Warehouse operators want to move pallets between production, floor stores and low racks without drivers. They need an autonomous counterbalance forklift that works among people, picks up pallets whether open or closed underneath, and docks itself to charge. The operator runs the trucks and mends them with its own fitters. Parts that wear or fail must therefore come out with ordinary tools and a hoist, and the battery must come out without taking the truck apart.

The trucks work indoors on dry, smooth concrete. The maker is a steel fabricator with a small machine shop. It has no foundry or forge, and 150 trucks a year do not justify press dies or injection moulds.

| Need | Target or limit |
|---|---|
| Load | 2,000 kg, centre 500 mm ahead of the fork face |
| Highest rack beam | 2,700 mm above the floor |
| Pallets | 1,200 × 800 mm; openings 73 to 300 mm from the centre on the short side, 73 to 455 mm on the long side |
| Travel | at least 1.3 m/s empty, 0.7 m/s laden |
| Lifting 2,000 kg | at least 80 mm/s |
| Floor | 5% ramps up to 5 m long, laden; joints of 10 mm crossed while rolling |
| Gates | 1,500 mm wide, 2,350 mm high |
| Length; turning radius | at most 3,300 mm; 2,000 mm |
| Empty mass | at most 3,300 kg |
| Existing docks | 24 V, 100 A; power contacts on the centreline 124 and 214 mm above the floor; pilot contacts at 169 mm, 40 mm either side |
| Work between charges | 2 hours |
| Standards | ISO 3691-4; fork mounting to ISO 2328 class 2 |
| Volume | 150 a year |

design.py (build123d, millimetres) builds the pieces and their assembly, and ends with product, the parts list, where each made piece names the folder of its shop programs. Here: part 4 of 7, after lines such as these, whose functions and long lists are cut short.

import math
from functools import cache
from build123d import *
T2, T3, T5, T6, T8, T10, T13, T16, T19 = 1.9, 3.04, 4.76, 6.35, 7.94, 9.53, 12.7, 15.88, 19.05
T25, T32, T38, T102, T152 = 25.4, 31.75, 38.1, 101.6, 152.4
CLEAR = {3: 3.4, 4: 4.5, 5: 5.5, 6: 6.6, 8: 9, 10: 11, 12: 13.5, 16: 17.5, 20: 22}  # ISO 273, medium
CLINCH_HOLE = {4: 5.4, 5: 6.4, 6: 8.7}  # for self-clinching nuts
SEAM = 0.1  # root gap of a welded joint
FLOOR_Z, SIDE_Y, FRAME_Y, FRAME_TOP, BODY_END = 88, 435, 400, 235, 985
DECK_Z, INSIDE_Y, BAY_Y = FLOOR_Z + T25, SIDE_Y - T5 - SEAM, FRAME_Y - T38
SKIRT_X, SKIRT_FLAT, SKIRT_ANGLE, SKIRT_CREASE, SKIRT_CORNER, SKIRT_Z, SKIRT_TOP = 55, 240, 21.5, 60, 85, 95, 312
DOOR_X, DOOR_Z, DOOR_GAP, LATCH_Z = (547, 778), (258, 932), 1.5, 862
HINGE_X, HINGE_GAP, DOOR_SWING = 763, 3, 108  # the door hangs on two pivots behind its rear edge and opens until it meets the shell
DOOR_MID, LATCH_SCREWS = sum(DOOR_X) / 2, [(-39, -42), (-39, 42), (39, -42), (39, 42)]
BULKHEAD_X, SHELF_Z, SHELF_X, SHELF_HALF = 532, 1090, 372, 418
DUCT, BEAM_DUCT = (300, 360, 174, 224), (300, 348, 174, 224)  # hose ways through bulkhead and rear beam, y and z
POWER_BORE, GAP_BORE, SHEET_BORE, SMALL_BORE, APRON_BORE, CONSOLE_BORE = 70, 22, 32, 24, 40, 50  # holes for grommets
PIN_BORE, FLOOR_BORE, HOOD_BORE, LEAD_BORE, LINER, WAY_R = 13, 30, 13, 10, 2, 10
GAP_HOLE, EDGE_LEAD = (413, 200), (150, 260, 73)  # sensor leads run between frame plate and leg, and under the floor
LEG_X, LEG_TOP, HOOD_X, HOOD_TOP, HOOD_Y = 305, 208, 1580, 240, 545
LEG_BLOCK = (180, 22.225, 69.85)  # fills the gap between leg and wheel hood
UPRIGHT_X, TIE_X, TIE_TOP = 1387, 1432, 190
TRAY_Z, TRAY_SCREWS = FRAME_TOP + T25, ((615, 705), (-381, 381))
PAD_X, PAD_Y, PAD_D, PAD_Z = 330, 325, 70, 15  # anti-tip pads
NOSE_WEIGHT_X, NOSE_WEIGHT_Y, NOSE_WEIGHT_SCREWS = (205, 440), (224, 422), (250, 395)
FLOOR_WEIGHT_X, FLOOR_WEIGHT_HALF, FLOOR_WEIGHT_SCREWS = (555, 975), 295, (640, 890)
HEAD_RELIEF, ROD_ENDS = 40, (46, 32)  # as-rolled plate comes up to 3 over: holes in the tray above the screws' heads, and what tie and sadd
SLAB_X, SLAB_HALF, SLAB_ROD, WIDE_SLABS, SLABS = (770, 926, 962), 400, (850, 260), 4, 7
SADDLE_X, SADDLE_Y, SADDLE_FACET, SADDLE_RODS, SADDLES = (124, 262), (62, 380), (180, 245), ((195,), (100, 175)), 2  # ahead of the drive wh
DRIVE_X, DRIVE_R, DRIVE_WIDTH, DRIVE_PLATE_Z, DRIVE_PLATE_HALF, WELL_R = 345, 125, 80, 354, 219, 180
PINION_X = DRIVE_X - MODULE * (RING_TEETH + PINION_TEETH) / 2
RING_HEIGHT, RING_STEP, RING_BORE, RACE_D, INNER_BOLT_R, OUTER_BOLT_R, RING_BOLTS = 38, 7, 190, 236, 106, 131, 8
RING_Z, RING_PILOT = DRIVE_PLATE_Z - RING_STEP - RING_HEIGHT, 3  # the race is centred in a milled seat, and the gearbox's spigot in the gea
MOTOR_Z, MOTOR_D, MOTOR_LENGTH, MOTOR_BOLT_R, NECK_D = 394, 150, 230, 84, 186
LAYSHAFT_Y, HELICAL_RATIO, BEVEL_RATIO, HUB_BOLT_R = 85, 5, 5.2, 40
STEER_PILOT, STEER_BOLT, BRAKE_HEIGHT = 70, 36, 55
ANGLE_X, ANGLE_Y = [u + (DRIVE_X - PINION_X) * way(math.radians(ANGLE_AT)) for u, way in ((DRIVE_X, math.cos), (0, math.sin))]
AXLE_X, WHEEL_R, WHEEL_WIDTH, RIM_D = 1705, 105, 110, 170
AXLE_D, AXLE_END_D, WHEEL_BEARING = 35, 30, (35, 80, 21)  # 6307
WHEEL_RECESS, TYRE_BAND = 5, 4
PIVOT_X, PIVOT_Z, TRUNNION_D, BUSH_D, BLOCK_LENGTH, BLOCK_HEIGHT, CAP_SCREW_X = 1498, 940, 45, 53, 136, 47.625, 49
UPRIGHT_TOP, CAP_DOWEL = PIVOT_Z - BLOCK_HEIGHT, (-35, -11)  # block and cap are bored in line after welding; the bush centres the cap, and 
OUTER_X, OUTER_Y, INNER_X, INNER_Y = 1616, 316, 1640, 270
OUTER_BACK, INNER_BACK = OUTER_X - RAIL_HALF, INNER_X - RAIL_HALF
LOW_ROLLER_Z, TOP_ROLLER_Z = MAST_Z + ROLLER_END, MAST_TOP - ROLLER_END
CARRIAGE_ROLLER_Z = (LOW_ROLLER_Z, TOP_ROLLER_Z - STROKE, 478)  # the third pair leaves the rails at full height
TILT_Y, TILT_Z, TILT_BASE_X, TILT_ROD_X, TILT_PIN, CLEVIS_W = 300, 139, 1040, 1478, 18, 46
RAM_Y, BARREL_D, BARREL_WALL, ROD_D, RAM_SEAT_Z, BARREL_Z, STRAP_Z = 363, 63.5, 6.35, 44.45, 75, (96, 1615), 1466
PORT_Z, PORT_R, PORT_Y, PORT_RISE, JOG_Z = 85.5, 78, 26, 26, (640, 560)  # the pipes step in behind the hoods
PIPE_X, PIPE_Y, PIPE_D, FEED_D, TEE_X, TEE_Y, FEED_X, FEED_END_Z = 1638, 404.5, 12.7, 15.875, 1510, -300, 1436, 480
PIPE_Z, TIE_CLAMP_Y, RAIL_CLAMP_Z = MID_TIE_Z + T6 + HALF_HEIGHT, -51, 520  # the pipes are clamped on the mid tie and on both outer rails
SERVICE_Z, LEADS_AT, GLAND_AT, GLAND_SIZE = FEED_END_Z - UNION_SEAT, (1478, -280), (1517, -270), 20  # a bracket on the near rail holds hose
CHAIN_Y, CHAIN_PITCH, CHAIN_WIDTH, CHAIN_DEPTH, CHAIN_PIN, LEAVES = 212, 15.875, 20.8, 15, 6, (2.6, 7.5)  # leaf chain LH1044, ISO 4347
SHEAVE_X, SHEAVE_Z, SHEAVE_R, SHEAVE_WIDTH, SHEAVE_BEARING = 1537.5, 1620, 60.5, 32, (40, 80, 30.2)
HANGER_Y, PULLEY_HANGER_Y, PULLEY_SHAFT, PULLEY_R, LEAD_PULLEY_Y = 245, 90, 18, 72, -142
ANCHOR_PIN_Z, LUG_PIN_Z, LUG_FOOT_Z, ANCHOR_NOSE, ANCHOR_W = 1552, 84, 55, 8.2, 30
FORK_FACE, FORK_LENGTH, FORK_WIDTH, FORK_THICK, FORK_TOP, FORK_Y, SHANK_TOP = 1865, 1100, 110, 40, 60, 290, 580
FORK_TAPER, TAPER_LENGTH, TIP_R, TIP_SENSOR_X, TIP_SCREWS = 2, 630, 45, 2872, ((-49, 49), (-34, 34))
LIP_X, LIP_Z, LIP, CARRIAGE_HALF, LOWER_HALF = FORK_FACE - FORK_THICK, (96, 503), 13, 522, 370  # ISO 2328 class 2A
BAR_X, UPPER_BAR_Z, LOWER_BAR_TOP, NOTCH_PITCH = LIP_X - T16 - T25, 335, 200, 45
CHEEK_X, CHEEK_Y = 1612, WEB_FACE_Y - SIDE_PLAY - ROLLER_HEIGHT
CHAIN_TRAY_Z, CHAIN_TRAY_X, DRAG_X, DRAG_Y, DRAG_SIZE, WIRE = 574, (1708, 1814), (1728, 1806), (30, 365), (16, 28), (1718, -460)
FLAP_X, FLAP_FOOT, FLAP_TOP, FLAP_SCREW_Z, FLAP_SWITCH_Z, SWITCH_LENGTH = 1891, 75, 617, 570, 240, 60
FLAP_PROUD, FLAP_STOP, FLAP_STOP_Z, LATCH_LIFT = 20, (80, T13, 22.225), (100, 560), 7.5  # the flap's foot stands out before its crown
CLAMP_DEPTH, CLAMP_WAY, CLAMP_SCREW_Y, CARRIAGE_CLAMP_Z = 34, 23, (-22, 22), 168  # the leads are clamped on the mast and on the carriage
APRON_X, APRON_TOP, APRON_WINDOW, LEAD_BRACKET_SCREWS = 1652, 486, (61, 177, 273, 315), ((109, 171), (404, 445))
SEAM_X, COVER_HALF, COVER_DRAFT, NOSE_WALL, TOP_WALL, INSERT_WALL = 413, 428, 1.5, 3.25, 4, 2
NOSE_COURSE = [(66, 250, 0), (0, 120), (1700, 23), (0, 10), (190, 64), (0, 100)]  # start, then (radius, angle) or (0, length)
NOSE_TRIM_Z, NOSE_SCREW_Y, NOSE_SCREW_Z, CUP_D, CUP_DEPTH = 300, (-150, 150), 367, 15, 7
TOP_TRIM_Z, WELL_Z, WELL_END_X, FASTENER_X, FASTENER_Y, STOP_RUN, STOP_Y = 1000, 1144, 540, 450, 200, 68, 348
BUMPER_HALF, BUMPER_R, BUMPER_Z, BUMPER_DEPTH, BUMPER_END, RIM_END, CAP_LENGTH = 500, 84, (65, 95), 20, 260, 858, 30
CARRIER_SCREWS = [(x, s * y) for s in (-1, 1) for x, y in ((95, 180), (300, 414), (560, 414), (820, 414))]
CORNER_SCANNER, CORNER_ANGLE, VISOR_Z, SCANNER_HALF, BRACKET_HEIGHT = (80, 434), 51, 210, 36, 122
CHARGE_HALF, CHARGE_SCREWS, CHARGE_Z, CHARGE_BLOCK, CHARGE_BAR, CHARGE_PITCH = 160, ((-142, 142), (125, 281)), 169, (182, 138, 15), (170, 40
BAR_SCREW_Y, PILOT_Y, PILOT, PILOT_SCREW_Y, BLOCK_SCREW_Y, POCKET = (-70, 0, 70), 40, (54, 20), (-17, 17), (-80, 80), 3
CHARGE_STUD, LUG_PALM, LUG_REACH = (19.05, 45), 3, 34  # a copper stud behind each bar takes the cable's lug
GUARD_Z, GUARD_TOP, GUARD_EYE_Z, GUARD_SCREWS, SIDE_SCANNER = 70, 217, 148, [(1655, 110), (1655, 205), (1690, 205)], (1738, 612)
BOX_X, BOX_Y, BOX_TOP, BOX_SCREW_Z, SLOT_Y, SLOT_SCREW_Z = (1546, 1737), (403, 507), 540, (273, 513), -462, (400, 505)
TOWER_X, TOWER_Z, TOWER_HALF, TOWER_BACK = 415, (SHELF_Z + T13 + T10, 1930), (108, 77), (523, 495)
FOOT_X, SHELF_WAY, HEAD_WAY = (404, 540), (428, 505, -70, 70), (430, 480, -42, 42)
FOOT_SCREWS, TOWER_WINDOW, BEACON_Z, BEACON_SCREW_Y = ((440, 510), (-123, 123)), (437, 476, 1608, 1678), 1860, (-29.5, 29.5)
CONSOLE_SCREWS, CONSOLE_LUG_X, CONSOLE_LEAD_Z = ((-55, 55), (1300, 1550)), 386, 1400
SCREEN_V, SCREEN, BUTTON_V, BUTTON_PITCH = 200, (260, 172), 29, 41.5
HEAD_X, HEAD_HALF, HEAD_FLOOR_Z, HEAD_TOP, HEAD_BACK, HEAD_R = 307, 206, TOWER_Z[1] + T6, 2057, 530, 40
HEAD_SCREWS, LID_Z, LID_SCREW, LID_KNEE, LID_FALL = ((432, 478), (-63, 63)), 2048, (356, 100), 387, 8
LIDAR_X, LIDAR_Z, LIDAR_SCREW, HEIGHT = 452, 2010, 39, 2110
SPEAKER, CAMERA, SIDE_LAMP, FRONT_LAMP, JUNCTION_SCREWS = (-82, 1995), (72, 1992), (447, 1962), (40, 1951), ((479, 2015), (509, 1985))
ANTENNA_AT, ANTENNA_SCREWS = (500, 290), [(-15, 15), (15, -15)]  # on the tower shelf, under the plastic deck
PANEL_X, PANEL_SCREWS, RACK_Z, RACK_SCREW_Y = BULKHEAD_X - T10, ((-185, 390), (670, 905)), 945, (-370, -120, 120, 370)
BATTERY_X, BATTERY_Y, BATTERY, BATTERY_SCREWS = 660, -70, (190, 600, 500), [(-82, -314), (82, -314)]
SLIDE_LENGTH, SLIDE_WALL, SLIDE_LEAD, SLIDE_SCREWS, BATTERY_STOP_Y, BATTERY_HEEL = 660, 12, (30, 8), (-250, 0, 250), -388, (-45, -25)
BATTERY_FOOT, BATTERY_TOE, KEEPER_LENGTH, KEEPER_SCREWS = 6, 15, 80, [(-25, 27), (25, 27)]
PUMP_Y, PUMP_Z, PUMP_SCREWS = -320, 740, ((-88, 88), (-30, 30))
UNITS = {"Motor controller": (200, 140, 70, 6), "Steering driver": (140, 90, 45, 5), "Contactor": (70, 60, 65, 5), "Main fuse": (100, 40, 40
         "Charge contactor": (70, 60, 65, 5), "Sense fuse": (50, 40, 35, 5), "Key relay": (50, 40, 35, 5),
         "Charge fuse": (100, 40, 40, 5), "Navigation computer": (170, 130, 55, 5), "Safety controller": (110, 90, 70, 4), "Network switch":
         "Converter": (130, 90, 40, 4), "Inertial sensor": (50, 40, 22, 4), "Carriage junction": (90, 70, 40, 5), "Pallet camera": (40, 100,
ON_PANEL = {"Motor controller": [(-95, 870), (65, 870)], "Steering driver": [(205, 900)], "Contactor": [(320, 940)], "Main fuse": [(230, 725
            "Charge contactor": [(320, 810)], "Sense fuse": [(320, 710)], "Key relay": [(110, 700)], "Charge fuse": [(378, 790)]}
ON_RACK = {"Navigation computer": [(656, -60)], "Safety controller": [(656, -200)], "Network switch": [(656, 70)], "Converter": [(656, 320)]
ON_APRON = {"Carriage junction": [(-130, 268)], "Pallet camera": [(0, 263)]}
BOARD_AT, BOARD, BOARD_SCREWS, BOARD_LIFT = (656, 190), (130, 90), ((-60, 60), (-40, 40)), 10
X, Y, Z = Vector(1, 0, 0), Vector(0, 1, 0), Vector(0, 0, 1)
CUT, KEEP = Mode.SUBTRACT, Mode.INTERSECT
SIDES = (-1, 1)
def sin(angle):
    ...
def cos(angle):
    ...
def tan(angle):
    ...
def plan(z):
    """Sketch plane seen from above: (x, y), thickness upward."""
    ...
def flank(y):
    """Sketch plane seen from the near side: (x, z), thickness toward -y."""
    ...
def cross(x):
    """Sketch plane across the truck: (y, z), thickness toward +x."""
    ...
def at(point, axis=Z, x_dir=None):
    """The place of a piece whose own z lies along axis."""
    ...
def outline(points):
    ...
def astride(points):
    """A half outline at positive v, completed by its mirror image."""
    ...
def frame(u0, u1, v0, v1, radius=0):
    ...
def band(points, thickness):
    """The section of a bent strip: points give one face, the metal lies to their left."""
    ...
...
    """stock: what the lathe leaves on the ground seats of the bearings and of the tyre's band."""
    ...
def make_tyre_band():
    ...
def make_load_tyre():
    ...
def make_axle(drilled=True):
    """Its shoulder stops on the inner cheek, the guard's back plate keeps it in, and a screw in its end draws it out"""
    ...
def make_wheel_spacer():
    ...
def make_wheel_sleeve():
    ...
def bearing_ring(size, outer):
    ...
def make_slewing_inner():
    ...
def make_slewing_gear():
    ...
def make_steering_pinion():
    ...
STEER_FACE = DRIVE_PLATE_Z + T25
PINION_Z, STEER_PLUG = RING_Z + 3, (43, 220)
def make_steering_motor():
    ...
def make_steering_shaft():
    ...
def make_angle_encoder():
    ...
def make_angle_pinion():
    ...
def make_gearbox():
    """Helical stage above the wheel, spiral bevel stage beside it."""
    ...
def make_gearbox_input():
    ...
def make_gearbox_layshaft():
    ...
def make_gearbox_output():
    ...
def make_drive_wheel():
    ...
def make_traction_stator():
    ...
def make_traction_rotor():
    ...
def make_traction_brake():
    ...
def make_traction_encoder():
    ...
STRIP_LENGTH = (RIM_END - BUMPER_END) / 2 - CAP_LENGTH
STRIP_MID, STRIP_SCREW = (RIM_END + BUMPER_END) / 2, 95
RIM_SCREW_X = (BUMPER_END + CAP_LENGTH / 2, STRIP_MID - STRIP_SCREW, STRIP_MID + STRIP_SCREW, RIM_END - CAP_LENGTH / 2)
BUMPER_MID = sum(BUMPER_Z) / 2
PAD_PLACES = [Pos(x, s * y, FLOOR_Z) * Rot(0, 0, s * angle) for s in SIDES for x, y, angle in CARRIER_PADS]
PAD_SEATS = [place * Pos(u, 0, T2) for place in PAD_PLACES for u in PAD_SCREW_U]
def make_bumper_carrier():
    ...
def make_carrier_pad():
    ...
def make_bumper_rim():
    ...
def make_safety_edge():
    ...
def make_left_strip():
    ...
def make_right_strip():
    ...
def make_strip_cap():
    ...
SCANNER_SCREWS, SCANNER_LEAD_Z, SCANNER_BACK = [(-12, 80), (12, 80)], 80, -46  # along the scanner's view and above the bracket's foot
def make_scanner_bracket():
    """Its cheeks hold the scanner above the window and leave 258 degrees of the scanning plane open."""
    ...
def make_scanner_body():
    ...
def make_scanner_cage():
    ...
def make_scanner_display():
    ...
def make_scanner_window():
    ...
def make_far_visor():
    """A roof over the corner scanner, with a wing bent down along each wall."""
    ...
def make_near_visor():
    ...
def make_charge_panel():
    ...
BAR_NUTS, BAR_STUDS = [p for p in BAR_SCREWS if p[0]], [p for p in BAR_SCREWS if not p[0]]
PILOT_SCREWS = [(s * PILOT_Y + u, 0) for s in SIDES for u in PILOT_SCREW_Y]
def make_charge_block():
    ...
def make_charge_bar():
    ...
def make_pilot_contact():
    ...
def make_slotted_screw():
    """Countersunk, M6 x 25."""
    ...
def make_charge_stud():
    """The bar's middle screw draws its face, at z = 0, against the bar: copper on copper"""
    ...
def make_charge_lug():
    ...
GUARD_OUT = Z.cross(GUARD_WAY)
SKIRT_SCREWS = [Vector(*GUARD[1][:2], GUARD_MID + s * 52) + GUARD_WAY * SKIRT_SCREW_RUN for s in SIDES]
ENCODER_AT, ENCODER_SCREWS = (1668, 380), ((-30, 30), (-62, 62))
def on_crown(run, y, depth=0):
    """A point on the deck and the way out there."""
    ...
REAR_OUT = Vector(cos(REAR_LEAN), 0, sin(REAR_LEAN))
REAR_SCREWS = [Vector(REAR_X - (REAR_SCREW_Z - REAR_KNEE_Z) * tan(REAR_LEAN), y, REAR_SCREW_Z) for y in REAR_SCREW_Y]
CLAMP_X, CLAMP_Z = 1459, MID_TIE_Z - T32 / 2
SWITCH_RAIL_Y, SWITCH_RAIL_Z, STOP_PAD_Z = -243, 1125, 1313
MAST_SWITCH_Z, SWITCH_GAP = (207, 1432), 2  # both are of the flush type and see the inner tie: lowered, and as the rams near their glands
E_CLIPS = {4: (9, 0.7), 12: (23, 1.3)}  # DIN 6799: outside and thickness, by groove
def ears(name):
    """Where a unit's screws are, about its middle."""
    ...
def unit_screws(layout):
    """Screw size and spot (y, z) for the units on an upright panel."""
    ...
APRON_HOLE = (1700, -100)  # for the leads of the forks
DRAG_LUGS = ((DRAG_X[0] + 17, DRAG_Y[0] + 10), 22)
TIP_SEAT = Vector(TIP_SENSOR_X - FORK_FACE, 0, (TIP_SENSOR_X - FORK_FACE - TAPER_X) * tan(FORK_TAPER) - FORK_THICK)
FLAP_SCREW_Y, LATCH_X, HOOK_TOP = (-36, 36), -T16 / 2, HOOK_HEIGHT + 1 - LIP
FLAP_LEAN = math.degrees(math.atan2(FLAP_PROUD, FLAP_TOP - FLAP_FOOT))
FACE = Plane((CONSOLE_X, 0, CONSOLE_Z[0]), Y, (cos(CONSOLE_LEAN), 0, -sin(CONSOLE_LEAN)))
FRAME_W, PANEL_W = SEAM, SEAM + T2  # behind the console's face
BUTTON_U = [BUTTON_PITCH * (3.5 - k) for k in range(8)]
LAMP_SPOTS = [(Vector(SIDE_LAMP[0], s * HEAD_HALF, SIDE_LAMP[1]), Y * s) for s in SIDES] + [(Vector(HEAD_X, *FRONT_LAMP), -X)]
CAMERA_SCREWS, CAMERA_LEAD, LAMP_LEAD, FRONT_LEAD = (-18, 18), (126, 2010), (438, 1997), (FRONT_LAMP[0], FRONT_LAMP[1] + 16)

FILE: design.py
def make_lid_post():
    high = LID_Z - HEAD_FLOOR_Z - T3
    with BuildPart() as post:
        bosses([(0, 0, 0)], Z, T13, high)
        holes([(0, 0, high)], -Z, 4, 12)
    return post.part


LIDAR_SCREWS = grid((-LIDAR_SCREW, LIDAR_SCREW), (-LIDAR_SCREW, LIDAR_SCREW))


def make_lidar_stand():
    foot, bend = HEAD_FLOOR_Z + T3, 2 * T3 + 1
    with BuildPart() as stand:
        plate(flank(50), band([(58, foot), (58, LIDAR_Z, bend), (-58, LIDAR_Z, bend), (-58, foot)], T3), 100)
        holes([(*p, LIDAR_Z) for p in LIDAR_SCREWS], -Z, CLINCH_HOLE[4], T3)
        holes([(0, 0, LIDAR_Z)], -Z, SHEET_BORE, T3)
    return stand.part


LIDAR_BASE = 57


def make_lidar_base():
    with BuildPart() as base:
        block(-45, 45, -45, 45, 0, LIDAR_BASE, 6)
        plate(plan(LIDAR_BASE - 6), frame(-46, 46, -46, 46, 7), 6)
        plate(flank(-44), frame(-12, 24, 24, 42, 3), 1, CUT)
        plate(cross(-45), frame(-29, 29, 24, 44, 3), 1, CUT)
        holes([(*p, 0) for p in LIDAR_SCREWS], Z, CLEAR[4], LIDAR_BASE)
    return base.part


def make_lidar_head():
    top = HEIGHT - LIDAR_Z
    with BuildPart() as head:
        turned([(0, LIDAR_BASE), (33, LIDAR_BASE), (41, top - 12), (47, top - 10), (47, top - 5), (43, top - 1), (31, top - 1), (31, top), (0, top)])
    return head.part


def make_speaker():
    with BuildPart() as speaker:
        turned([(46, 0), (50, 0), (50, 4), (22, 22), (22, 34), (0, 34), (0, 12), (12, 12)])
    return speaker.part


def make_antenna():
    with BuildPart() as antenna:
        block(-24, 24, -24, 24, 0, 12, 4)
        holes([(*p, 0) for p in ANTENNA_SCREWS], Z, CLEAR[4], 12)
    return antenna.part


JUNCTION_X, JUNCTION_Z = [sum(v) / 2 for v in zip(*JUNCTION_SCREWS)]
JUNCTION_HOLES = [(x - JUNCTION_X, z - JUNCTION_Z, -6) for x, z in JUNCTION_SCREWS]


def make_head_junction():
    """The near one feeds the lamps, the far one lidar and camera"""
    with BuildPart() as box:
        block(-24, 24, -24, 24, -6, 6, 4)
        holes(JUNCTION_HOLES, Z, 4, 12)
    return box.part


def make_camera_body():
    with BuildPart() as camera:
        block(-35, 35, -12, 12, 0, 6)
        for s in SIDES:
            block(*sorted((s * 30, s * 35)), -9, 9, 6, 26)
            bosses([(s * 29, 0, 28)], X * s, 22, 7)
        block(-30, 30, -20, 20, 10, 48, 5)
        block(-30, 30, 17, 20, 48, 55)
        holes([(u, 0, 0) for u in CAMERA_SCREWS], Z, 4, 6)
    return camera.part


def make_camera_lens():
    with BuildPart() as lens:
        block(-26, 26, -16, 15, 48, 49, 3)
        turned([(0, 49), (8, 49), (8, 52), (5, 52), (5, 50.5), (0, 50.5)])
        bosses([(*p, 49) for p in grid((-18, 18), (-9, 8))], Z, 6, 1.5)
    return lens.part


LAMP_AIM = Plane((0, -16, 43), X, (0, -1, 1))


def make_line_lamp():
    with BuildPart() as lamp:
        block(-30, 30, -10, 10, 0, 9)
        for s in SIDES:
            plate(Plane((s * 28.5 - 1.5, 0, 0), Y, X), [(-10, 9), (10, 9), (-2, 52, 8), (-28, 46, 8)], 3)
        plate(LAMP_AIM.offset(-26), frame(-27.5, 27.5, -20, 20, 7), 52)
        holes([(0, 0, 0)], Z, 6, 9)
    return lamp.part


def make_line_lens():
    with BuildPart() as lens:
        plate(LAMP_AIM.offset(26), frame(-25, 25, -17, 17, 7), 1.5)
    return lens.part


def make_beacon_base():
    with BuildPart() as base:
        turned([(0, 0), (34, 0), (34, 4), (17, 4), (17, 16), (22, 20), (22, 38), (23, 38), (23, 42), (0, 42)])
        holes([(u, 0, 0) for u in BEACON_SCREW_Y], Z, CLEAR[3], 4)
    return base.part


def make_beacon_lens():
    with BuildPart() as lens:
        turned([(0, 42), (23, 42), (23, 38), (22, 38), (22, 37), (25, 37), (25, 68, 4), (0, 68)])
    return lens.part


LOCK_V, CAM_W = 18, -22.2  # the lock's axis above the latch's middle, and the cam's seat behind the door's face


def make_door_latch():
    """Flush pull with a cam lock; its flange lies on z = 0 and y is up."""
    with BuildPart() as latch:
        block(-45, 45, -62, 62, 0, 2, 16)
        block(-32.5, 32.5, -49.5, 49.5, -22, 0, 8)
        block(-29, 29, -46, 46, -18, 2, 6, CUT)
        block(-25, 25, -10, 44, -18, 1, 3)
        holes([(*p, 0) for p in LATCH_SCREWS], Z, CLEAR[4], 2)
        holes([(0, LOCK_V, -22)], Z, 16.1, 23)
        block(-13, 2, LOCK_V - 2, LOCK_V + 13, -12.1, -7.9, mode=CUT)
    return latch.part


def make_lock_barrel():
    """The key gives it a quarter turn; the cam sits on its square."""
    with BuildPart() as barrel:
        turned([(0, CAM_W), (8, CAM_W), (8, 1.1), (10, 1.1), (10, 3.5), (0, 3.5)])
        block(-4, 4, -4, 4, CAM_W - 2.5, CAM_W)
        block(-2, 2, 0, 12, -12, -8)
        block(-1, 1, -5, 5, 1, 4, mode=CUT)
        holes([(0, 0, CAM_W - 2.5)], Z, 6, 13)
    return barrel.part


def make_latch_cam():
    with BuildPart() as cam:
        block(-10, 10, -10, 64, CAM_W - 3, CAM_W, 4)
        block(-10, 10, 52, 64, CAM_W - 1, -T5 - T3 - 0.05, 4)
        block(-4.05, 4.05, -4.05, 4.05, CAM_W - 3, CAM_W, mode=CUT)
    return cam.part


def make_cover_fastener():
    """Flush cup in the deck; a screw in its floor draws it onto the shelf."""
    deep = WELL_Z - SHELF_Z - T13
    with BuildPart() as cup:
        block(-20, 20, -39, 39, 0, 1.5, 3)
        block(-14.9, 14.9, -32.9, 32.9, -deep, 0, 5)
        block(-12, 12, -30, 30, -8, 1.5, 3, CUT)
        holes([(0, 0, 0)], -Z, 12, deep - 4)
        holes([(0, 0, 0)], -Z, CLEAR[6], deep)
    return cup.part


# ---------------------------------------------------------------- electrics and hydraulics

def make_power_panel():
    screws = unit_screws(ON_PANEL)
    return flat_piece(frame(-200, 405, 650, 1005, 8), T10, [(CLEAR[8], grid(*PANEL_SCREWS)), *[(d, [p for k, p in screws if k == d]) for d in (5, 6)]], plane=cross)


def rack_screws():
    return [(UNITS[name][3], (x + u, y + v)) for name, spots in ON_RACK.items() for x, y in spots for u, v in ears(name)]


BOARD_SPOTS = [(BOARD_AT[0] + u, BOARD_AT[1] + v) for u, v in grid(*BOARD_SCREWS)]


def make_control_rack():
    x, bend = BULKHEAD_X + T13, 2 * T3 + 1
    with BuildPart() as rack:
        plate(flank(395), band([(x, RACK_Z + 36), (x, RACK_Z, bend), (SLAB_X[0] - 2, RACK_Z, bend), (SLAB_X[0] - 2, RACK_Z + 18)], T3), 790)
        holes([(x, y, RACK_Z + 22) for y in RACK_SCREW_Y], X, CLEAR[6], T3)
        for d in (4, 5):
            holes([(*p, RACK_Z) for k, p in rack_screws() if k == d], Z, CLINCH_HOLE[d], T3)
        holes([(*p, RACK_Z) for p in BOARD_SPOTS], Z, 3, T3)
    return rack.part


def make_unit(name):
    """A bought electrical unit: base with screw ears, ribbed case, and a keyed socket at each end."""
    length, width, height, thread = UNITS[name]
    with BuildPart() as unit:
        block(-length / 2 - 3 * thread, length / 2 + 3 * thread, -width / 2, width / 2, 0, 4, 3)
        block(-length / 2, length / 2, -width / 2, width / 2, 4, height - 8, 4)
        for s in SIDES:
            block(*sorted((s * (length / 2 - 4), s * (length / 2 - 18))), 6 - width / 2, width / 2 - 6, height - 8, height, 2)
        for k in range(int((width - 10) // 14) if length > 80 else 0):
            block(24 - length / 2, length / 2 - 24, 10 + 14 * k - width / 2, 14 + 14 * k - width / 2, height - 8, height - 3)
        holes([(*p, 0) for p in ears(name)], Z, CLEAR[thread], 4)
    return unit.part


def make_interface_board():
    """Switches valves, lamps and horn on orders from the CAN bus; the valves' supply runs through the stop loop"""
    with BuildPart() as board:
        block(-BOARD[0] / 2, BOARD[0] / 2, -BOARD[1] / 2, BOARD[1] / 2, 0, 1.6)
        holes([(*p, 0) for p in grid(*BOARD_SCREWS)], Z, 3.2, 1.6)
    return board.part


BOARD_PLUGS = dict(zip(("supply", "bus", "lower", "tilt out", "tilt in", "lamps", "beacon", "horn", "charge", "pilot", "stop loop", "bar volts"),
                       [(u, v) for v in (-36, 36) for u in range(-44, 45, 22)] + grid([58], (-16, 10))))


def make_board_spacer():
    with BuildPart() as spacer:
        extrude(outline(ring(5.5 / 2 / cos(30), 6)), BOARD_LIFT, dir=Z)
        bosses([(0, 0, 0)], -Z, 3, 5)
        holes([(0, 0, BOARD_LIFT)], -Z, 3, 7)
    return spacer.part


SOCKET_Y, SOCKET_HEIGHT = (-260, -190), 28


def make_battery():
    """Its socket lies on top, within reach of the door. The heel under it meets a screw's head when it is drawn out 268, before it can tip."""
    wide, long, high = BATTERY
    with BuildPart() as battery:
        block(-wide / 2, wide / 2, -long / 2, long / 2, 0, high - 25, 6)
        block(-wide / 2 + 3, wide / 2 - 3, -long / 2 + 3, long / 2 - 3, high - 25, high, 6)
        block(-30, 30, 0, long / 2 + BATTERY_TOE, 0, BATTERY_FOOT)
        for u, _ in BATTERY_SCREWS:
            block(u - 12, u + 12, -long / 2 - 27, 0, 0, BATTERY_FOOT)
        block(-15, 15, *BATTERY_HEEL, 1 - T6, 0)
        block(-30, 30, *SOCKET_Y, high, high + SOCKET_HEIGHT, 3)
        plate(flank(-long / 2), frame(-50, 50, high - 120, high - 70, 6), 6)
        holes([(*p, 0) for p in BATTERY_SCREWS], Z, CLEAR[8], BATTERY_FOOT)
    return battery.part


PUMP_PORTS = (-30, -5, 15)  # lift, tilt out, tilt in


def make_power_unit():
    """Motor above, valve block in the middle, tank below; its foot lies on x = 0."""
    with BuildPart() as unit:
        block(-8, 0, -100, 100, -50, 50)
        block(-135, -8, -65, 65, -55, 55, 4)
        turned([(0, 55), (64, 55), (64, 270, 12), (0, 270)], Pos(-72, 0, 0))
        block(-170, -4, -95, 95, -375, -55, 25)
        bosses([(-135, y, 28) for y in (-42, 0, 42)], -X, 34, 48)
        bosses([(-135, y, -25) for y in PUMP_PORTS], -X, 19, 12)
        holes([(0, *p) for p in grid(*PUMP_SCREWS)], -X, CLEAR[10], 8)
    return unit.part


def make_height_encoder():
    """Draw-wire drum on a plate that lies on z = 0; y is up."""
    with BuildPart() as encoder:
        block(-55, 62, -72, 72, 0, 4, 4)
        block(-55, 62, -52, 52, 4, 66, 10)
        bosses([(0, 0, 66)], Z, 58, 26)
        bosses([(WIRE[0] - ENCODER_AT[0], 50, -WIRE[1] - BOX_Y[0] - T3)], Y, 14, 24)
        holes([(*p, 0) for p in grid(*ENCODER_SCREWS)], Z, CLEAR[5], 4)
    return encoder.part


def make_terminal_box():
    with BuildPart() as box:
        block(0, 30, -20, 20, SLOT_SCREW_Z[0] - 12, SLOT_SCREW_Z[1] + 12, 3)
        holes([(0, 0, z) for z in SLOT_SCREW_Z], X, 5, 10)
    return box.part


# ---------------------------------------------------------------- standard parts

SOCKET = {3: 2.5, 4: 3, 5: 4, 6: 5, 8: 6, 10: 8, 12: 10, 16: 14}
CAP_HEAD = {3: 5.5, 4: 7, 5: 8.5, 6: 10, 8: 13, 10: 16, 12: 18, 16: 24}
BUTTON_HEAD = {3: (5.7, 1.65, 2), 4: (7.6, 2.2, 2.5), 5: (9.5, 2.75, 3), 6: (10.5, 3.3, 4), 8: (14, 4.4, 5), 10: (17.5, 5.5, 6)}
CLINCH_BODY = {4: (7.9, 2), 5: (8.7, 2), 6: (11, 4)}
NUTS = {"ISO4035 M12x1": (18, 6), "ISO4032 M4": (7, 3.2), "ISO4032 M6": (10, 5.2), "ISO4032 M16": (24, 14.8), "ISO4035 M16": (24, 8), "ISO4032 M20": (30, 18)}
WASHERS = {"M6": (6.4, 12, 1.6), "M8": (8.4, 16, 1.6), "M12": (13, 24, 2.5), "M16": (17, 30, 3), "M20": (21, 37, 3)}


@cache
def make_standard(name):
    kind, size = name.split()
    d, *rest = map(float, size.lstrip("M").split("x"))
    hexagon = lambda flats, z: plan(z) * outline(ring(flats / 2 / cos(30), 6))
    shank = rest and [(0, -rest[0]), (d / 2 - 0.6, -rest[0]), (d / 2, 0.6 - rest[0])]
    with BuildPart() as part:
        if kind == "ISO4762":
            turned([*shank, (d / 2, 0), (CAP_HEAD[d] / 2, 0), (CAP_HEAD[d] / 2, 0.9 * d), (CAP_HEAD[d] / 2 - 0.1 * d, d), (0, d)])
            extrude(hexagon(SOCKET[d], d), 0.55 * d, dir=-Z, mode=CUT)
        elif kind == "ISO7380":
            head, high, key = BUTTON_HEAD[d]
            turned([*shank, (d / 2, 0), (head / 2, 0), (head / 2, 0.15 * high), (0.38 * head, high, 0.6 * high), (0, high)])
            extrude(hexagon(key, high), 0.6 * high, dir=-Z, mode=CUT)
        elif kind == "ISO10642":
            turned([*shank, (d / 2, -0.62 * d), (1.12 * d, 0), (0, 0)])
            extrude(hexagon(BUTTON_HEAD[d][2], 0), 0.4 * d, dir=-Z, mode=CUT)
        elif name in NUTS:
            extrude(hexagon(NUTS[name][0], 0), NUTS[name][1], dir=Z)
            holes([(0, 0, 0)], Z, d, NUTS[name][1])
        elif kind == "ISO7089":
            turned(frame(WASHERS[size][0] / 2, WASHERS[size][1] / 2, 0, WASHERS[size][2]))
        elif kind == "ROD":
            turned([*shank, (d / 2, 0), (0, 0)])
        elif kind == "ISO2338":
            Cylinder(d / 2, rest[0], align=(Align.CENTER, Align.CENTER, Align.MIN))
        elif kind == "CLINCH":
            (body, high), root = CLINCH_BODY[d], CLINCH_HOLE[d] / 2
            turned([(d / 2, -0.9), (root, -0.9), (root, 0), (body / 2, 0), (body / 2, high), (d / 2, high)])
        elif kind == "ORING":
            Torus((d + rest[0]) / 2, rest[0] / 2)
        elif kind == "DIN6799":
            outside, thick = E_CLIPS[d]
            turned(frame(d / 2, outside / 2, 0, thick))
            plate(plan(0), astride([(0, 0.42 * d), (-outside / 2 - 0.5, d / 2)]), thick, CUT)
    return part.part


# ---------------------------------------------------------------- where the pieces sit; of a pair, the near one comes first

HERE = [Location()]
COUNT, STANDARD = {}, {}


def copies(name, piece, places=HERE):
    COUNT[name] = len(places)
    return [place * piece for place in places]


def standard(name, size, places):
    STANDARD[name] = size
    return copies(name, make_standard(size), places)


def screws(name, size, points, out):
    """Screws whose heads bear at points and face out."""
    return standard(name, size, [at(p, out) for p in points])


def under(places, grip):
    """Nuts on the far face of what the screws at places draw together."""
    return [place * Pos(0, 0, -grip) * Rot(180, 0, 0) for place in places]


def pair(x=0, y=0, z=0):
    return [Pos(x, s * y, z) for s in SIDES]


def turned_pair(x, y, z):
    """As built on the far side; the near copy is turned half round."""
    return [Pos(x, s * y, z) * Rot(0, 0, 90 - 90 * s) for s in SIDES]


def outward(x, y, z):
    return [at((x, s * y, z), Y * s) for s in SIDES]


def wall(point, out):
    """On an upright wall: own z out, own y up."""
    return at(point, out, Z.cross(out))


def mirrored(point, side):
    return Vector(point.X, side * point.Y, point.Z)


DRIVE, WHEEL, MOTOR, STEERING = Pos(DRIVE_X, 0, 0), Pos(DRIVE_X, 0, DRIVE_R), Pos(DRIVE_X, 0, MOTOR_Z), Pos(PINION_X, 0, STEER_FACE)
WHEEL_MID = (FRAME_Y + HOOD_Y) / 2
WHEELS = outward(AXLE_X, WHEEL_MID, WHEEL_R)
WHEEL_BEARINGS = [w * Rot(turn, 0, 0) * Pos(0, 0, WHEEL_WIDTH / 2 - WHEEL_RECESS - WHEEL_BEARING[2]) for w in WHEELS for turn in (0, 180)]
SCANNERS = [Pos(CORNER_SCANNER[0], s * CORNER_SCANNER[1], FLOOR_Z) * Rot(0, 0, s * (180 - CORNER_ANGLE)) for s in SIDES] \
    + [Pos(SIDE_SCANNER[0], s * SIDE_SCANNER[1], GUARD_Z + T6) * Rot(0, 0, s * 75) for s in SIDES]
CHARGER = wall((SKIRT_X, 0, CHARGE_Z), -X)
CONTACT_Z, RIM_Y = CHARGE_BLOCK[2] - POCKET, BUMPER_HALF - BUMPER_DEPTH
LATCH, STRIP_Y = wall((DOOR_MID, -SIDE_Y, LATCH_Z), -Y), T5 + T3 / 2 - SIDE_Y
HINGES = [Pos(HINGE_X, 2 * T5 - SIDE_Y, z) * Rot(turn, 0, 0) for z, turn in zip(DOOR_Z, (0, 180))]
ENCODER = wall((ENCODER_AT[0], -BOX_Y[0] - T3, ENCODER_AT[1]), -Y)
NOSE_WEIGHT_BOLTS = [(x, s * NOSE_WEIGHT_MID, DECK_Z + T152) for s in SIDES for x in NOSE_WEIGHT_SCREWS]
FLOOR_WEIGHT_BOLTS = [(x, 0, DECK_Z + T102) for x in FLOOR_WEIGHT_SCREWS]
STACK, STACK_TOP = [Pos(0, 0, TRAY_Z + (k + 0.5) * T102) for k in range(SLABS)], TRAY_Z + SLABS * T102
RAMS = lambda z, angle=0: [Pos(OUTER_X, s * RAM_Y, z) * Rot(0, 0, s * angle) for s in SIDES]
STUBS = [at((INNER_X, s * (OUTER_Y - T13 / 2), TOP_ROLLER_Z), -Y * s) for s in SIDES] + outward(OUTER_X, INNER_Y + T13 / 2, LOW_ROLLER_Z) \
    + [place for z in CARRIAGE_ROLLER_Z for place in outward(INNER_X, CHEEK_Y, z)]
SHEAVE_AXES = outward(SHEAVE_X, 0, SHEAVE_Z)
ANCHOR_X, LUG_PIN_X = SHEAVE_X - SHEAVE_R, SHEAVE_X + SHEAVE_R
TILT_PINS = [at((x, s * TILT_Y, TILT_Z), -Y * s, -Z) for x in (TILT_BASE_X, TILT_ROD_X) for s in SIDES]
DRAG_Z = CHAIN_TRAY_Z + T3 + DRAG_SIZE[1] / 2
TIPS = [Pos(FORK_FACE, s * FORK_Y, FORK_TOP) * Pos(TIP_SEAT) * Rot(0, -FORK_TAPER, 0) * Rot(0, 0, 90 + 90 * s) for s in SIDES]
PANEL_FACE = FACE.offset(PANEL_W).location
BUTTONS = [PANEL_FACE * Pos(u, BUTTON_V, 0) * Rot(180, 0, 0) for u in BUTTON_U]
NOSE_SEATS = [at((NOSE_COURSE[0][0] + CUP_DEPTH, y, NOSE_SCREW_Z), -X) for y in NOSE_SCREW_Y]
DECK_SEATS = [at(p + REAR_OUT * TOP_WALL, REAR_OUT) for p in REAR_SCREWS]
STOPS = [at(*on_crown(STOP_RUN, s * STOP_Y)) for s in SIDES]
LAMPS, CAMERA_AT, BEACON = [wall(*spot) for spot in LAMP_SPOTS], wall((HEAD_X, *CAMERA), -X), wall((TOWER_X, 0, BEACON_Z), -X)
ANTENNAS, LOCK, ANGLE = pair(*ANTENNA_AT, SHELF_Z + T13), LATCH * Pos(0, LOCK_V, 0), Pos(ANGLE_X, ANGLE_Y, STEER_FACE)
SADDLE_TOP, FORKS, FORK_LATCHES = STEER_FACE + SADDLES * T152, pair(FORK_FACE, FORK_Y, FORK_TOP), turned_pair(LIP_X + LATCH_X, FORK_Y, LIP_Z[1])

FLAP_STOPS = [Pos(FLAP_X + (FLAP_TOP - z) * tan(FLAP_LEAN), s * FORK_Y, z) * at((0, 0, 0), (-cos(FLAP_LEAN), 0, -sin(FLAP_LEAN))) * Pos(0, 0, T3) for s in SIDES for z in FLAP_STOP_Z]
MAST_SWITCHES = [at((INNER_BACK - T25 - T13 - SWITCH_GAP - SWITCH_LENGTH, SWITCH_RAIL_Y, z), X) for z in MAST_SWITCH_Z]
CHARGE_STUDS = [CHARGER * Pos(*p, CONTACT_Z) * Rot(0, 180, 0) for p in BAR_STUDS]
CHARGE_LUGS = [stud * Pos(0, 0, CHARGE_STUD[1]) for stud in CHARGE_STUDS]
PILOT_NUTS = [CHARGER * Pos(*p, 0) * Rot(0, 180, 0) for p in PILOT_SCREWS]
PILOT_LUGS = [nut * Pos(0, 0, NUTS["ISO4032 M4"][1]) for nut in PILOT_NUTS[1:3]]
UNIT_PLACES = {**{name: [at((PANEL_X, y, z), -X, Z) for y, z in spots] for name, spots in ON_PANEL.items()},
               **{name: [Pos(x, y, RACK_Z + T3) for x, y in spots] for name, spots in ON_RACK.items()},
               **{name: [at((APRON_X + T6, y, z), X, Z) for y, z in spots] for name, spots in ON_APRON.items()}}


def units(name):
    return copies(name, make_unit(name), UNIT_PLACES[name])


def ear_screws(layout, thread):
    return [place * Pos(*p, 4) for name in layout if UNITS[name][3] == thread for place in UNIT_PLACES[name] for p in ears(name)]


SKIRT_SEATS = [at(mirrored(p, s), mirrored(GUARD_OUT, s)) for s in SIDES for p in SKIRT_SCREWS]
BOX_SEATS, ENCODER_SEATS = [at((BOX_X[0] + 20, -BOX_Y[1] - T3, z), -Y) for z in BOX_SCREW_Z], [ENCODER * Pos(*p, 4) for p in grid(*ENCODER_SCREWS)]
CONSOLE_SEATS, LIDAR_SEATS = [at((TOWER_X - T3, *p), -X) for p in grid(*CONSOLE_SCREWS)], [Pos(LIDAR_X + u, v, LIDAR_Z + LIDAR_BASE) for u, v in LIDAR_SCREWS]
BOX_NUTS = under(BOX_SEATS, 2 * T3) + under(ENCODER_SEATS, 4 + T3)
DRAG_SEATS, DRAG_END_SEATS = pair(*DRAG_LUGS[0], DRAG_Z + DRAG_SIZE[1] / 2), [at((DRAG_X[1] + 6, s * (FORK_Y - DRAG_LUGS[1]), DRAG_Z), -X) for s in SIDES]
CHAIN_PINS = [at((x, s * (CHAIN_Y - ANCHOR_W / 2), z), Y * s, -X) for x, z in ((ANCHOR_X, ANCHOR_PIN_Z), (LUG_PIN_X, LUG_PIN_Z)) for s in SIDES]
CLAMPS = [Pos(CLAMP_X, LEAD_PULLEY_Y, CLAMP_Z), Pos(BAR_X, LEAD_PULLEY_Y, CARRIAGE_CLAMP_Z)]
PIPE_CLAMPS = [Pos(TEE_X, TIE_CLAMP_Y, PIPE_Z), *[at((OUTER_X + PORT_R, s * (RAM_Y + PORT_Y), RAIL_CLAMP_Z), X, Y * s) for s in SIDES]]
UNION = Pos(FEED_X, TEE_Y, SERVICE_Z)
PIN_OUT = Vector(-cos(PIN_HEADING), 0, sin(PIN_HEADING))
GROMMETS = {  # the hole or window, the wall's thickness, and where the flanges lie
    "Power grommet": (POWER_BORE, T13, [at((BULKHEAD_X + T13, *POWER_HOLE), X)]),
    "Gap grommet": (GAP_BORE, T13, [at((BULKHEAD_X, s * GAP_HOLE[0], GAP_HOLE[1]), -X) for s in SIDES]),
    "Pin grommet": (PIN_BORE, T13, [Pos(*p, SHELF_Z + T13) for p in PIN_SEATS]),
    "Scanner grommet": (SMALL_BORE, T3, [place * at((SCANNER_BACK, 0, SCANNER_LEAD_Z), -X) for place in SCANNERS] + [at((HEAD_X + T3, *CAMERA_LEAD), X)]),
    "Head grommet": (SHEET_BORE, T3, [at((LAMP_LEAD[0], s * (HEAD_HALF - T3), LAMP_LEAD[1]), -Y * s) for s in SIDES] + [at((LIDAR_X, 0, LIDAR_Z - T3), -Z)]),
    "Console grommet": (CONSOLE_BORE, 2 * T3, [at((TOWER_X - T3, 0, CONSOLE_LEAD_Z), -X)]),
    "Apron grommet": (APRON_BORE, T6, [Pos(*APRON_HOLE, APRON_TOP)]),
    "Service grommet": (SHEET_BORE, T8, [Pos(*LEADS_AT, SERVICE_Z)]),
    "Floor grommet": (FLOOR_BORE, T25, [Pos(*EDGE_LEAD[:2], DECK_Z)]),
    "Hood grommet": (HOOD_BORE, T16, [at((HOOD_X, s * HOOD_ENTRY[0], HOOD_ENTRY[1]), -X) for s in SIDES]),
    "Rim grommet": (LEAD_BORE, T5, [at((BUMPER_DEPTH + T5, *EDGE_LEAD[1:]), X)]),
    "Lamp grommet": (LEAD_BORE, T3, [at((HEAD_X + T3, *FRONT_LEAD), X)]),
    "Duct trim": (DUCT, T13, [at((BULKHEAD_X, s * centre_of(DUCT)[0], centre_of(DUCT)[1]), -X) for s in SIDES]),
    "Beam trim": (BEAM_DUCT, T19, [at((BODY_END + SEAM, s * centre_of(BEAM_DUCT)[0], centre_of(BEAM_DUCT)[1]), -X) for s in SIDES]),
    "Window trim": (SIGNAL_WAY, T13, [at((BULKHEAD_X + T13, *centre_of(SIGNAL_WAY)), X)]),
    "Shelf trim": (SHELF_WAY, T13 + T10, [at((*centre_of(SHELF_WAY), SHELF_Z), -Z)]),
    "Head trim": (HEAD_WAY, T3 + T6, [Pos(*centre_of(HEAD_WAY), HEAD_FLOOR_Z + T3)])}


def edging(name):
    hole, length, places = GROMMETS[name]
    return copies(name, (liner if "trim" in name else grommet)(hole, length), places)


if __name__ == "__main__":
    assembly = Compound(children=[
        *copies("Floor", make_floor(), [Pos(0, 0, FLOOR_Z + T25 / 2)]),  # Floor
        *copies("Frame plate", make_frame_plate(), pair(y=FRAME_Y - T38 / 2)),  # Frame plate
        *copies("Leg", make_leg(), pair(y=SIDE_Y + T32 / 2)),  # Leg
        *copies("Near shell", make_near_shell()),  # Near shell
        *copies("Far shell", make_far_shell()),  # Far shell
        *copies("Bulkhead", make_bulkhead(), [Pos(BULKHEAD_X + T13 / 2, 0, 0)]),  # Bulkhead
        *copies("Rear beam", make_rear_beam(), [Pos(BODY_END + SEAM + T19 / 2, 0, 0)]),  # Rear beam
        *copies("Cross tie", make_cross_tie(), [Pos(TIE_X + T16 / 2, 0, 0)]),  # Cross tie
        *copies("Tilt lug", make_tilt_lug(), pair(y=TILT_Y)),  # Tilt lug
        *copies("Drive web", make_drive_web(), pair(y=DRIVE_PLATE_HALF - T19 / 2)),  # Drive web
        *copies("Drive plate", make_drive_plate(), [Pos(0, 0, DRIVE_PLATE_Z)]),  # Drive plate
        *copies("Tower shelf", make_tower_shelf(), [Pos(0, 0, SHELF_Z + T13 / 2)]),  # Tower shelf
        *copies("Charge post", make_charge_post(), turned_pair(SKIRT_X + T5 + T10 / 2, CHARGE_SCREWS[0][1] + 14, 0)),  # Charge post
        *copies("Panel tab", make_panel_tab(), [at(p - out * (T3 + 20), out) for p, out in TABS]),  # Panel tab
        *copies("Inner cheek", make_inner_cheek(), pair(y=FRAME_Y + T13 / 2)),  # Inner cheek
        *copies("Outer cheek", make_outer_cheek(), pair(y=HOOD_Y - T13 / 2)),  # Outer cheek
        *copies("Near hood", make_near_hood()),  # Near hood
        *copies("Far hood", make_far_hood()),  # Far hood
        *copies("Well shield", make_well_shield(), [place * Rot(0, -WELL_SHIELD_SLOPE, 0) * Pos(0, 0, -T3 / 2) for place in pair(HOOD_X + T16, WHEEL_MID, WELL_SHIELD_Z)]),  # Well shield
        *copies("Leg block", make_leg_block(), pair(HOOD_X - LEG_BLOCK[0] / 2, FRAME_Y + T13 + LEG_BLOCK[1] / 2, FLOOR_Z)),  # Leg block
        *copies("Trunnion block", make_trunnion_block(), pair(PIVOT_X, FRAME_Y - T38 / 2, PIVOT_Z)),  # Trunnion block
        *copies("Trunnion cap", make_trunnion_cap(), pair(PIVOT_X, FRAME_Y - T38 / 2, PIVOT_Z)),  # Trunnion cap
        *copies("Trunnion bush", make_trunnion_bush(), [at((PIVOT_X, s * BAY_Y, PIVOT_Z), Y * s, Z) for s in SIDES]),  # Trunnion bush
        *standard("Bush dowel", "ISO2338 4x10", pair(PIVOT_X, FRAME_Y - T38 / 2, PIVOT_Z - BUSH_D / 2 - 7.5)),  # Bush dowel
        *standard("Cap dowel", "ISO2338 6x20", [place * Pos(*CAP_DOWEL, -12) for place in pair(PIVOT_X, FRAME_Y - T38 / 2, PIVOT_Z)]),  # Cap dowel
        *screws("Cap screw", "ISO4762 M12x60", [(PIVOT_X + u * CAP_SCREW_X, s * (FRAME_Y - T38 / 2), PIVOT_Z + BLOCK_HEIGHT - 13) for s in SIDES for u in SIDES], Z),  # Cap screw
        *copies("Grease nipple", make_grease_nipple(), pair(PIVOT_X, FRAME_Y - T38 / 2, PIVOT_Z + BLOCK_HEIGHT - NIPPLE_SINK)),  # Grease nipple
        *edging("Power grommet"),  # Power grommet
        *edging("Gap grommet"),  # Gap grommet
        *edging("Pin grommet"),  # Pin grommet
        *edging("Scanner grommet"),  # Scanner grommet
        *edging("Head grommet"),  # Head grommet
        *edging("Console grommet"),  # Console grommet
        *edging("Apron grommet"),  # Apron grommet
        *edging("Service grommet"),  # Service grommet
        *edging("Floor grommet"),  # Floor grommet
        *edging("Hood grommet"),  # Hood grommet
        *edging("Rim grommet"),  # Rim grommet
        *edging("Lamp grommet"),  # Lamp grommet
        *edging("Duct trim"),  # Duct trim
        *edging("Beam trim"),  # Beam trim
        *edging("Window trim"),  # Window trim
        *edging("Shelf trim"),  # Shelf trim
        *edging("Head trim"),  # Head trim
        *copies("Door", make_door(), [Pos(0, T5 / 2 - SIDE_Y, 0)]),  # Door
        *copies("Door strip", make_door_strip(), [Pos(DOOR_MID, STRIP_Y, DOOR_Z[1] + 4)]),  # Door strip
        *copies("Hinge eye", make_hinge_eye(), HINGES),  # Hinge eye
        *copies("Hinge pin", make_hinge_pin(), HINGES),  # Hinge pin
        *copies("Door latch", make_door_latch(), [LATCH]),  # Door latch
        *copies("Lock barrel", make_lock_barrel(), [LOCK]),  # Lock barrel
        *copies("Latch cam", make_latch_cam(), [LOCK]),  # Latch cam
        *standard("Latch screw", "ISO7380 M4x6", [LATCH * Pos(*p, 2) for p in LATCH_SCREWS]),  # Latch screw
        *standard("Cam washer", "ISO7089 M6", [LOCK * Pos(0, 0, CAM_W - 4.6)]),  # Cam washer
        *standard("Cam screw", "ISO4762 M6x12", [LOCK * Pos(0, 0, CAM_W - 4.6) * Rot(180, 0, 0)]),  # Cam screw
        *copies("Rear panel", make_rear_panel()),  # Rear panel
        *standard("Rear screw", "ISO7380 M6x16", [at(p, out) for p, out in TABS]),  # Rear screw
        *copies("Tray", make_tray(), [Pos(0, 0, TRAY_Z - T25 / 2)]),  # Tray
        *screws("Tray screw", "ISO10642 M10x40", [(*p, TRAY_Z) for p in grid(*TRAY_SCREWS)], Z),  # Tray screw
        *copies("Nose weight", make_nose_weight(), pair(0, NOSE_WEIGHT_MID, DECK_Z + T152 / 2)),  # Nose weight
        *copies("Floor weight", make_floor_weight(), [Pos(0, 0, DECK_Z + T102 / 2)]),  # Floor weight
        *copies("Wide slab", make_wide_slab(), STACK[:WIDE_SLABS]),  # Wide slab
        *copies("Narrow slab", make_narrow_slab(), STACK[WIDE_SLABS:]),  # Narrow slab
        *screws("Weight washer", "ISO7089 M16", NOSE_WEIGHT_BOLTS + FLOOR_WEIGHT_BOLTS, Z),  # Weight washer
        *screws("Nose weight screw", "ISO4762 M16x180", [Vector(p) + Z * 3 for p in NOSE_WEIGHT_BOLTS], Z),  # Nose weight screw
        *screws("Floor weight screw", "ISO4762 M16x130", [Vector(p) + Z * 3 for p in FLOOR_WEIGHT_BOLTS], Z),  # Floor weight screw
        *standard("Tie rod", "ROD M20x780", pair(*SLAB_ROD, STACK_TOP + ROD_ENDS[0])),  # Tie rod
        *standard("Tie washer", "ISO7089 M20", pair(*SLAB_ROD, STACK_TOP)),  # Tie washer
        *standard("Tie nut", "ISO4032 M20", pair(*SLAB_ROD, STACK_TOP + 3)),  # Tie nut
        *copies("Saddle weight", make_saddle_weight(), [Pos(0, 0, STEER_FACE + (k + 0.5) * T152) * Rot(90 - 90 * s, 0, 0) for k in range(SADDLES) for s in SIDES]),  # Saddle weight
        *standard("Saddle rod", "ROD M16x360", [Pos(*p, SADDLE_TOP + ROD_ENDS[1]) for p in SADDLE_SPOTS]),  # Saddle rod
        *standard("Saddle washer", "ISO7089 M16", [Pos(*p, SADDLE_TOP) for p in SADDLE_SPOTS]),  # Saddle washer
        *standard("Saddle nut", "ISO4032 M16", [Pos(*p, SADDLE_TOP + 3) for p in SADDLE_SPOTS]),  # Saddle nut
        *copies("Tip pad", make_tip_pad(), pair(PAD_X, PAD_Y, PAD_Z)),  # Tip pad
        *screws("Pad washer", "ISO7089 M12", [(PAD_X, s * PAD_Y, FLOOR_Z - 40) for s in SIDES], -Z),  # Pad washer
        *screws("Pad screw", "ISO4762 M12x60", [(PAD_X, s * PAD_Y, FLOOR_Z - 42.5) for s in SIDES], -Z),  # Pad screw
        *copies("Wheel hub", make_wheel_hub(), WHEELS),  # Wheel hub
        *copies("Tyre band", make_tyre_band(), WHEELS),  # Tyre band
        *copies("Load tyre", make_load_tyre(), WHEELS),  # Load tyre
        *copies("Wheel bearing outer", bearing_ring(WHEEL_BEARING, True), WHEEL_BEARINGS),  # Wheel bearing outer
        *copies("Wheel bearing inner", bearing_ring(WHEEL_BEARING, False), WHEEL_BEARINGS),  # Wheel bearing inner
        *copies("Wheel spacer", make_wheel_spacer(), [b * Pos(0, 0, WHEEL_BEARING[2]) for b in WHEEL_BEARINGS]),  # Wheel spacer
        *copies("Wheel sleeve", make_wheel_sleeve(), [b * Rot(180, 0, 0) for b in WHEEL_BEARINGS[::2]]),  # Wheel sleeve
        *copies("Axle", make_axle(), outward(AXLE_X, FRAME_Y, WHEEL_R)),  # Axle
        *copies("Slewing inner", make_slewing_inner(), [DRIVE * Pos(0, 0, RING_Z)]),  # Slewing inner
        *copies("Slewing gear", make_slewing_gear(), [DRIVE * Pos(0, 0, RING_Z)]),  # Slewing gear
        *screws("Race screw", "ISO4762 M8x40", [(DRIVE_X + u, v, STEER_FACE) for u, v in ring(INNER_BOLT_R, RING_BOLTS, 22.5)], Z),  # Race screw
        *screws("Ring screw", "ISO4762 M8x45", [(DRIVE_X + u, v, RING_Z + RING_HEIGHT - 9) for u, v in ring(OUTER_BOLT_R, RING_BOLTS, 22.5)], Z),  # Ring screw
        *copies("Gearbox", make_gearbox(), [DRIVE]),  # Gearbox
        *copies("Gearbox input", make_gearbox_input(), [DRIVE]),  # Gearbox input
        *copies("Gearbox layshaft", make_gearbox_layshaft(), [DRIVE * Pos(0, LAYSHAFT_Y, 0)]),  # Gearbox layshaft
        *copies("Gearbox output", make_gearbox_output(), [WHEEL]),  # Gearbox output
        *copies("Drive wheel", make_drive_wheel(), [WHEEL]),  # Drive wheel
        *screws("Wheel screw", "ISO4762 M12x35", [(DRIVE_X + u, -4, DRIVE_R + v) for u, v in ring(HUB_BOLT_R, 5, 90)], -Y),  # Wheel screw
        *copies("Traction stator", make_traction_stator(), [MOTOR]),  # Traction stator
        *copies("Traction rotor", make_traction_rotor(), [MOTOR]),  # Traction rotor
        *copies("Traction brake", make_traction_brake(), [MOTOR * Pos(0, 0, MOTOR_LENGTH)]),  # Traction brake
        *copies("Traction encoder", make_traction_encoder(), [MOTOR * Pos(0, 0, MOTOR_LENGTH + BRAKE_HEIGHT)]),  # Traction encoder
        *standard("Motor screw", "ISO4762 M8x25", [MOTOR * Pos(*p, 12) for p in ring(MOTOR_BOLT_R, 4, 45)]),  # Motor screw
        *copies("Steering motor", make_steering_motor(), [STEERING]),  # Steering motor
        *copies("Steering shaft", make_steering_shaft(), [STEERING]),  # Steering shaft
        *copies("Steering pinion", make_steering_pinion(), [Pos(PINION_X, 0, PINION_Z)]),  # Steering pinion
        *copies("Pinion washer", ring_piece(6.4, 24, 2, 0.2), [Pos(PINION_X, 0, PINION_Z - 2)]),  # Pinion washer
        *screws("Pinion screw", "ISO4762 M6x16", [(PINION_X, 0, PINION_Z - 2)], -Z),  # Pinion screw
        *copies("Angle encoder", make_angle_encoder(), [ANGLE]),  # Angle encoder
        *copies("Angle pinion", make_angle_pinion(), [ANGLE]),  # Angle pinion
        *standard("Steering screw", "ISO4762 M6x25", [place * Pos(*p, 10) for place in (STEERING, ANGLE) for p in GEAR_BOLTS]),  # Steering screw
        *copies("Bumper carrier", make_bumper_carrier(), [Pos(0, 0, FLOOR_Z - T6 / 2)]),  # Bumper carrier
        *copies("Bumper rim", make_bumper_rim()),  # Bumper rim
        *copies("Carrier pad", make_carrier_pad(), [place * Pos(0, 0, T2 / 2) for place in PAD_PLACES]),  # Carrier pad
        *standard("Carrier pad screw", "ISO7380 M5x8", PAD_SEATS),  # Carrier pad screw
        *copies("Safety edge", make_safety_edge()),  # Safety edge
        *screws("Carrier screw", "ISO7380 M8x20", [(*p, FLOOR_Z - T6) for p in CARRIER_SCREWS], -Z),  # Carrier screw
        *copies("Left strip", make_left_strip(), turned_pair(STRIP_MID, RIM_Y, BUMPER_MID)),  # Left strip
        *copies("Right strip", make_right_strip(), [place * Pos(-STRIP_LENGTH, 0, 0) for place in turned_pair(STRIP_MID, RIM_Y, BUMPER_MID)]),  # Right strip
        *copies("Strip cap", make_strip_cap(), [place * Pos(x, 0, 0) for place in turned_pair(STRIP_MID, RIM_Y, BUMPER_MID) for x in (STRIP_LENGTH, -STRIP_LENGTH - CAP_LENGTH)]),  # Strip cap
        *standard("Strip screw", "ISO10642 M4x25", [at((x, s * (RIM_Y + T19), BUMPER_MID - 3), Y * s) for s in SIDES for x in RIM_SCREW_X]),  # Strip screw
        *copies("Scanner bracket", make_scanner_bracket(), SCANNERS),  # Scanner bracket
        *copies("Scanner body", make_scanner_body(), SCANNERS),  # Scanner body
        *copies("Scanner cage", make_scanner_cage(), SCANNERS),  # Scanner cage
        *copies("Scanner display", make_scanner_display(), SCANNERS),  # Scanner display
        *copies("Scanner window", make_scanner_window(), SCANNERS),  # Scanner window
        *standard("Scanner screw", "ISO7380 M4x8", [place * at((x, s * (SCANNER_HALF + 0.1 + T3), z), Y * s) for place in SCANNERS for s in SIDES for x, z in SCANNER_SCREWS]),  # Scanner screw
        *copies("Near visor", make_near_visor()),  # Near visor
        *copies("Far visor", make_far_visor()),  # Far visor
        *copies("Charge panel", make_charge_panel(), [Pos(SKIRT_X + T5 / 2, 0, 0)]),  # Charge panel
        *copies("Charge block", make_charge_block(), [CHARGER]),  # Charge block
        *copies("Charge bar", make_charge_bar(), [CHARGER * Pos(0, s * CHARGE_PITCH, CONTACT_Z) for s in SIDES]),  # Charge bar
        *copies("Pilot contact", make_pilot_contact(), [CHARGER * Pos(s * PILOT_Y, 0, CONTACT_Z) for s in SIDES]),  # Pilot contact
        *standard("Bar screw", "ISO10642 M6x25", [CHARGER * Pos(*p, CONTACT_Z + T5) for p in BAR_STUDS]),  # Bar screw
        *copies("Slotted screw", make_slotted_screw(), [CHARGER * Pos(*p, CONTACT_Z + T5) * Rot(0, 0, 60) for p in BAR_NUTS]),  # Slotted screw
        *standard("Bar nut", "ISO4032 M6", [CHARGER * Pos(*p, 0) * Rot(180, 0, 0) for p in BAR_NUTS]),  # Bar nut
        *copies("Charge stud", make_charge_stud(), CHARGE_STUDS),  # Charge stud
        *copies("Charge lug", make_charge_lug(), CHARGE_LUGS),  # Charge lug
        *standard("Lug washer", "ISO7089 M8", [lug * Pos(0, 0, LUG_PALM) for lug in CHARGE_LUGS]),  # Lug washer

        *standard("Lug screw", "ISO4762 M8x16", [lug * Pos(0, 0, LUG_PALM + 1.6) for lug in CHARGE_LUGS]),  # Lug screw
        *standard("Pilot screw", "ISO10642 M4x25", [CHARGER * Pos(*p, CONTACT_Z + T5) for p in PILOT_SCREWS]),  # Pilot screw
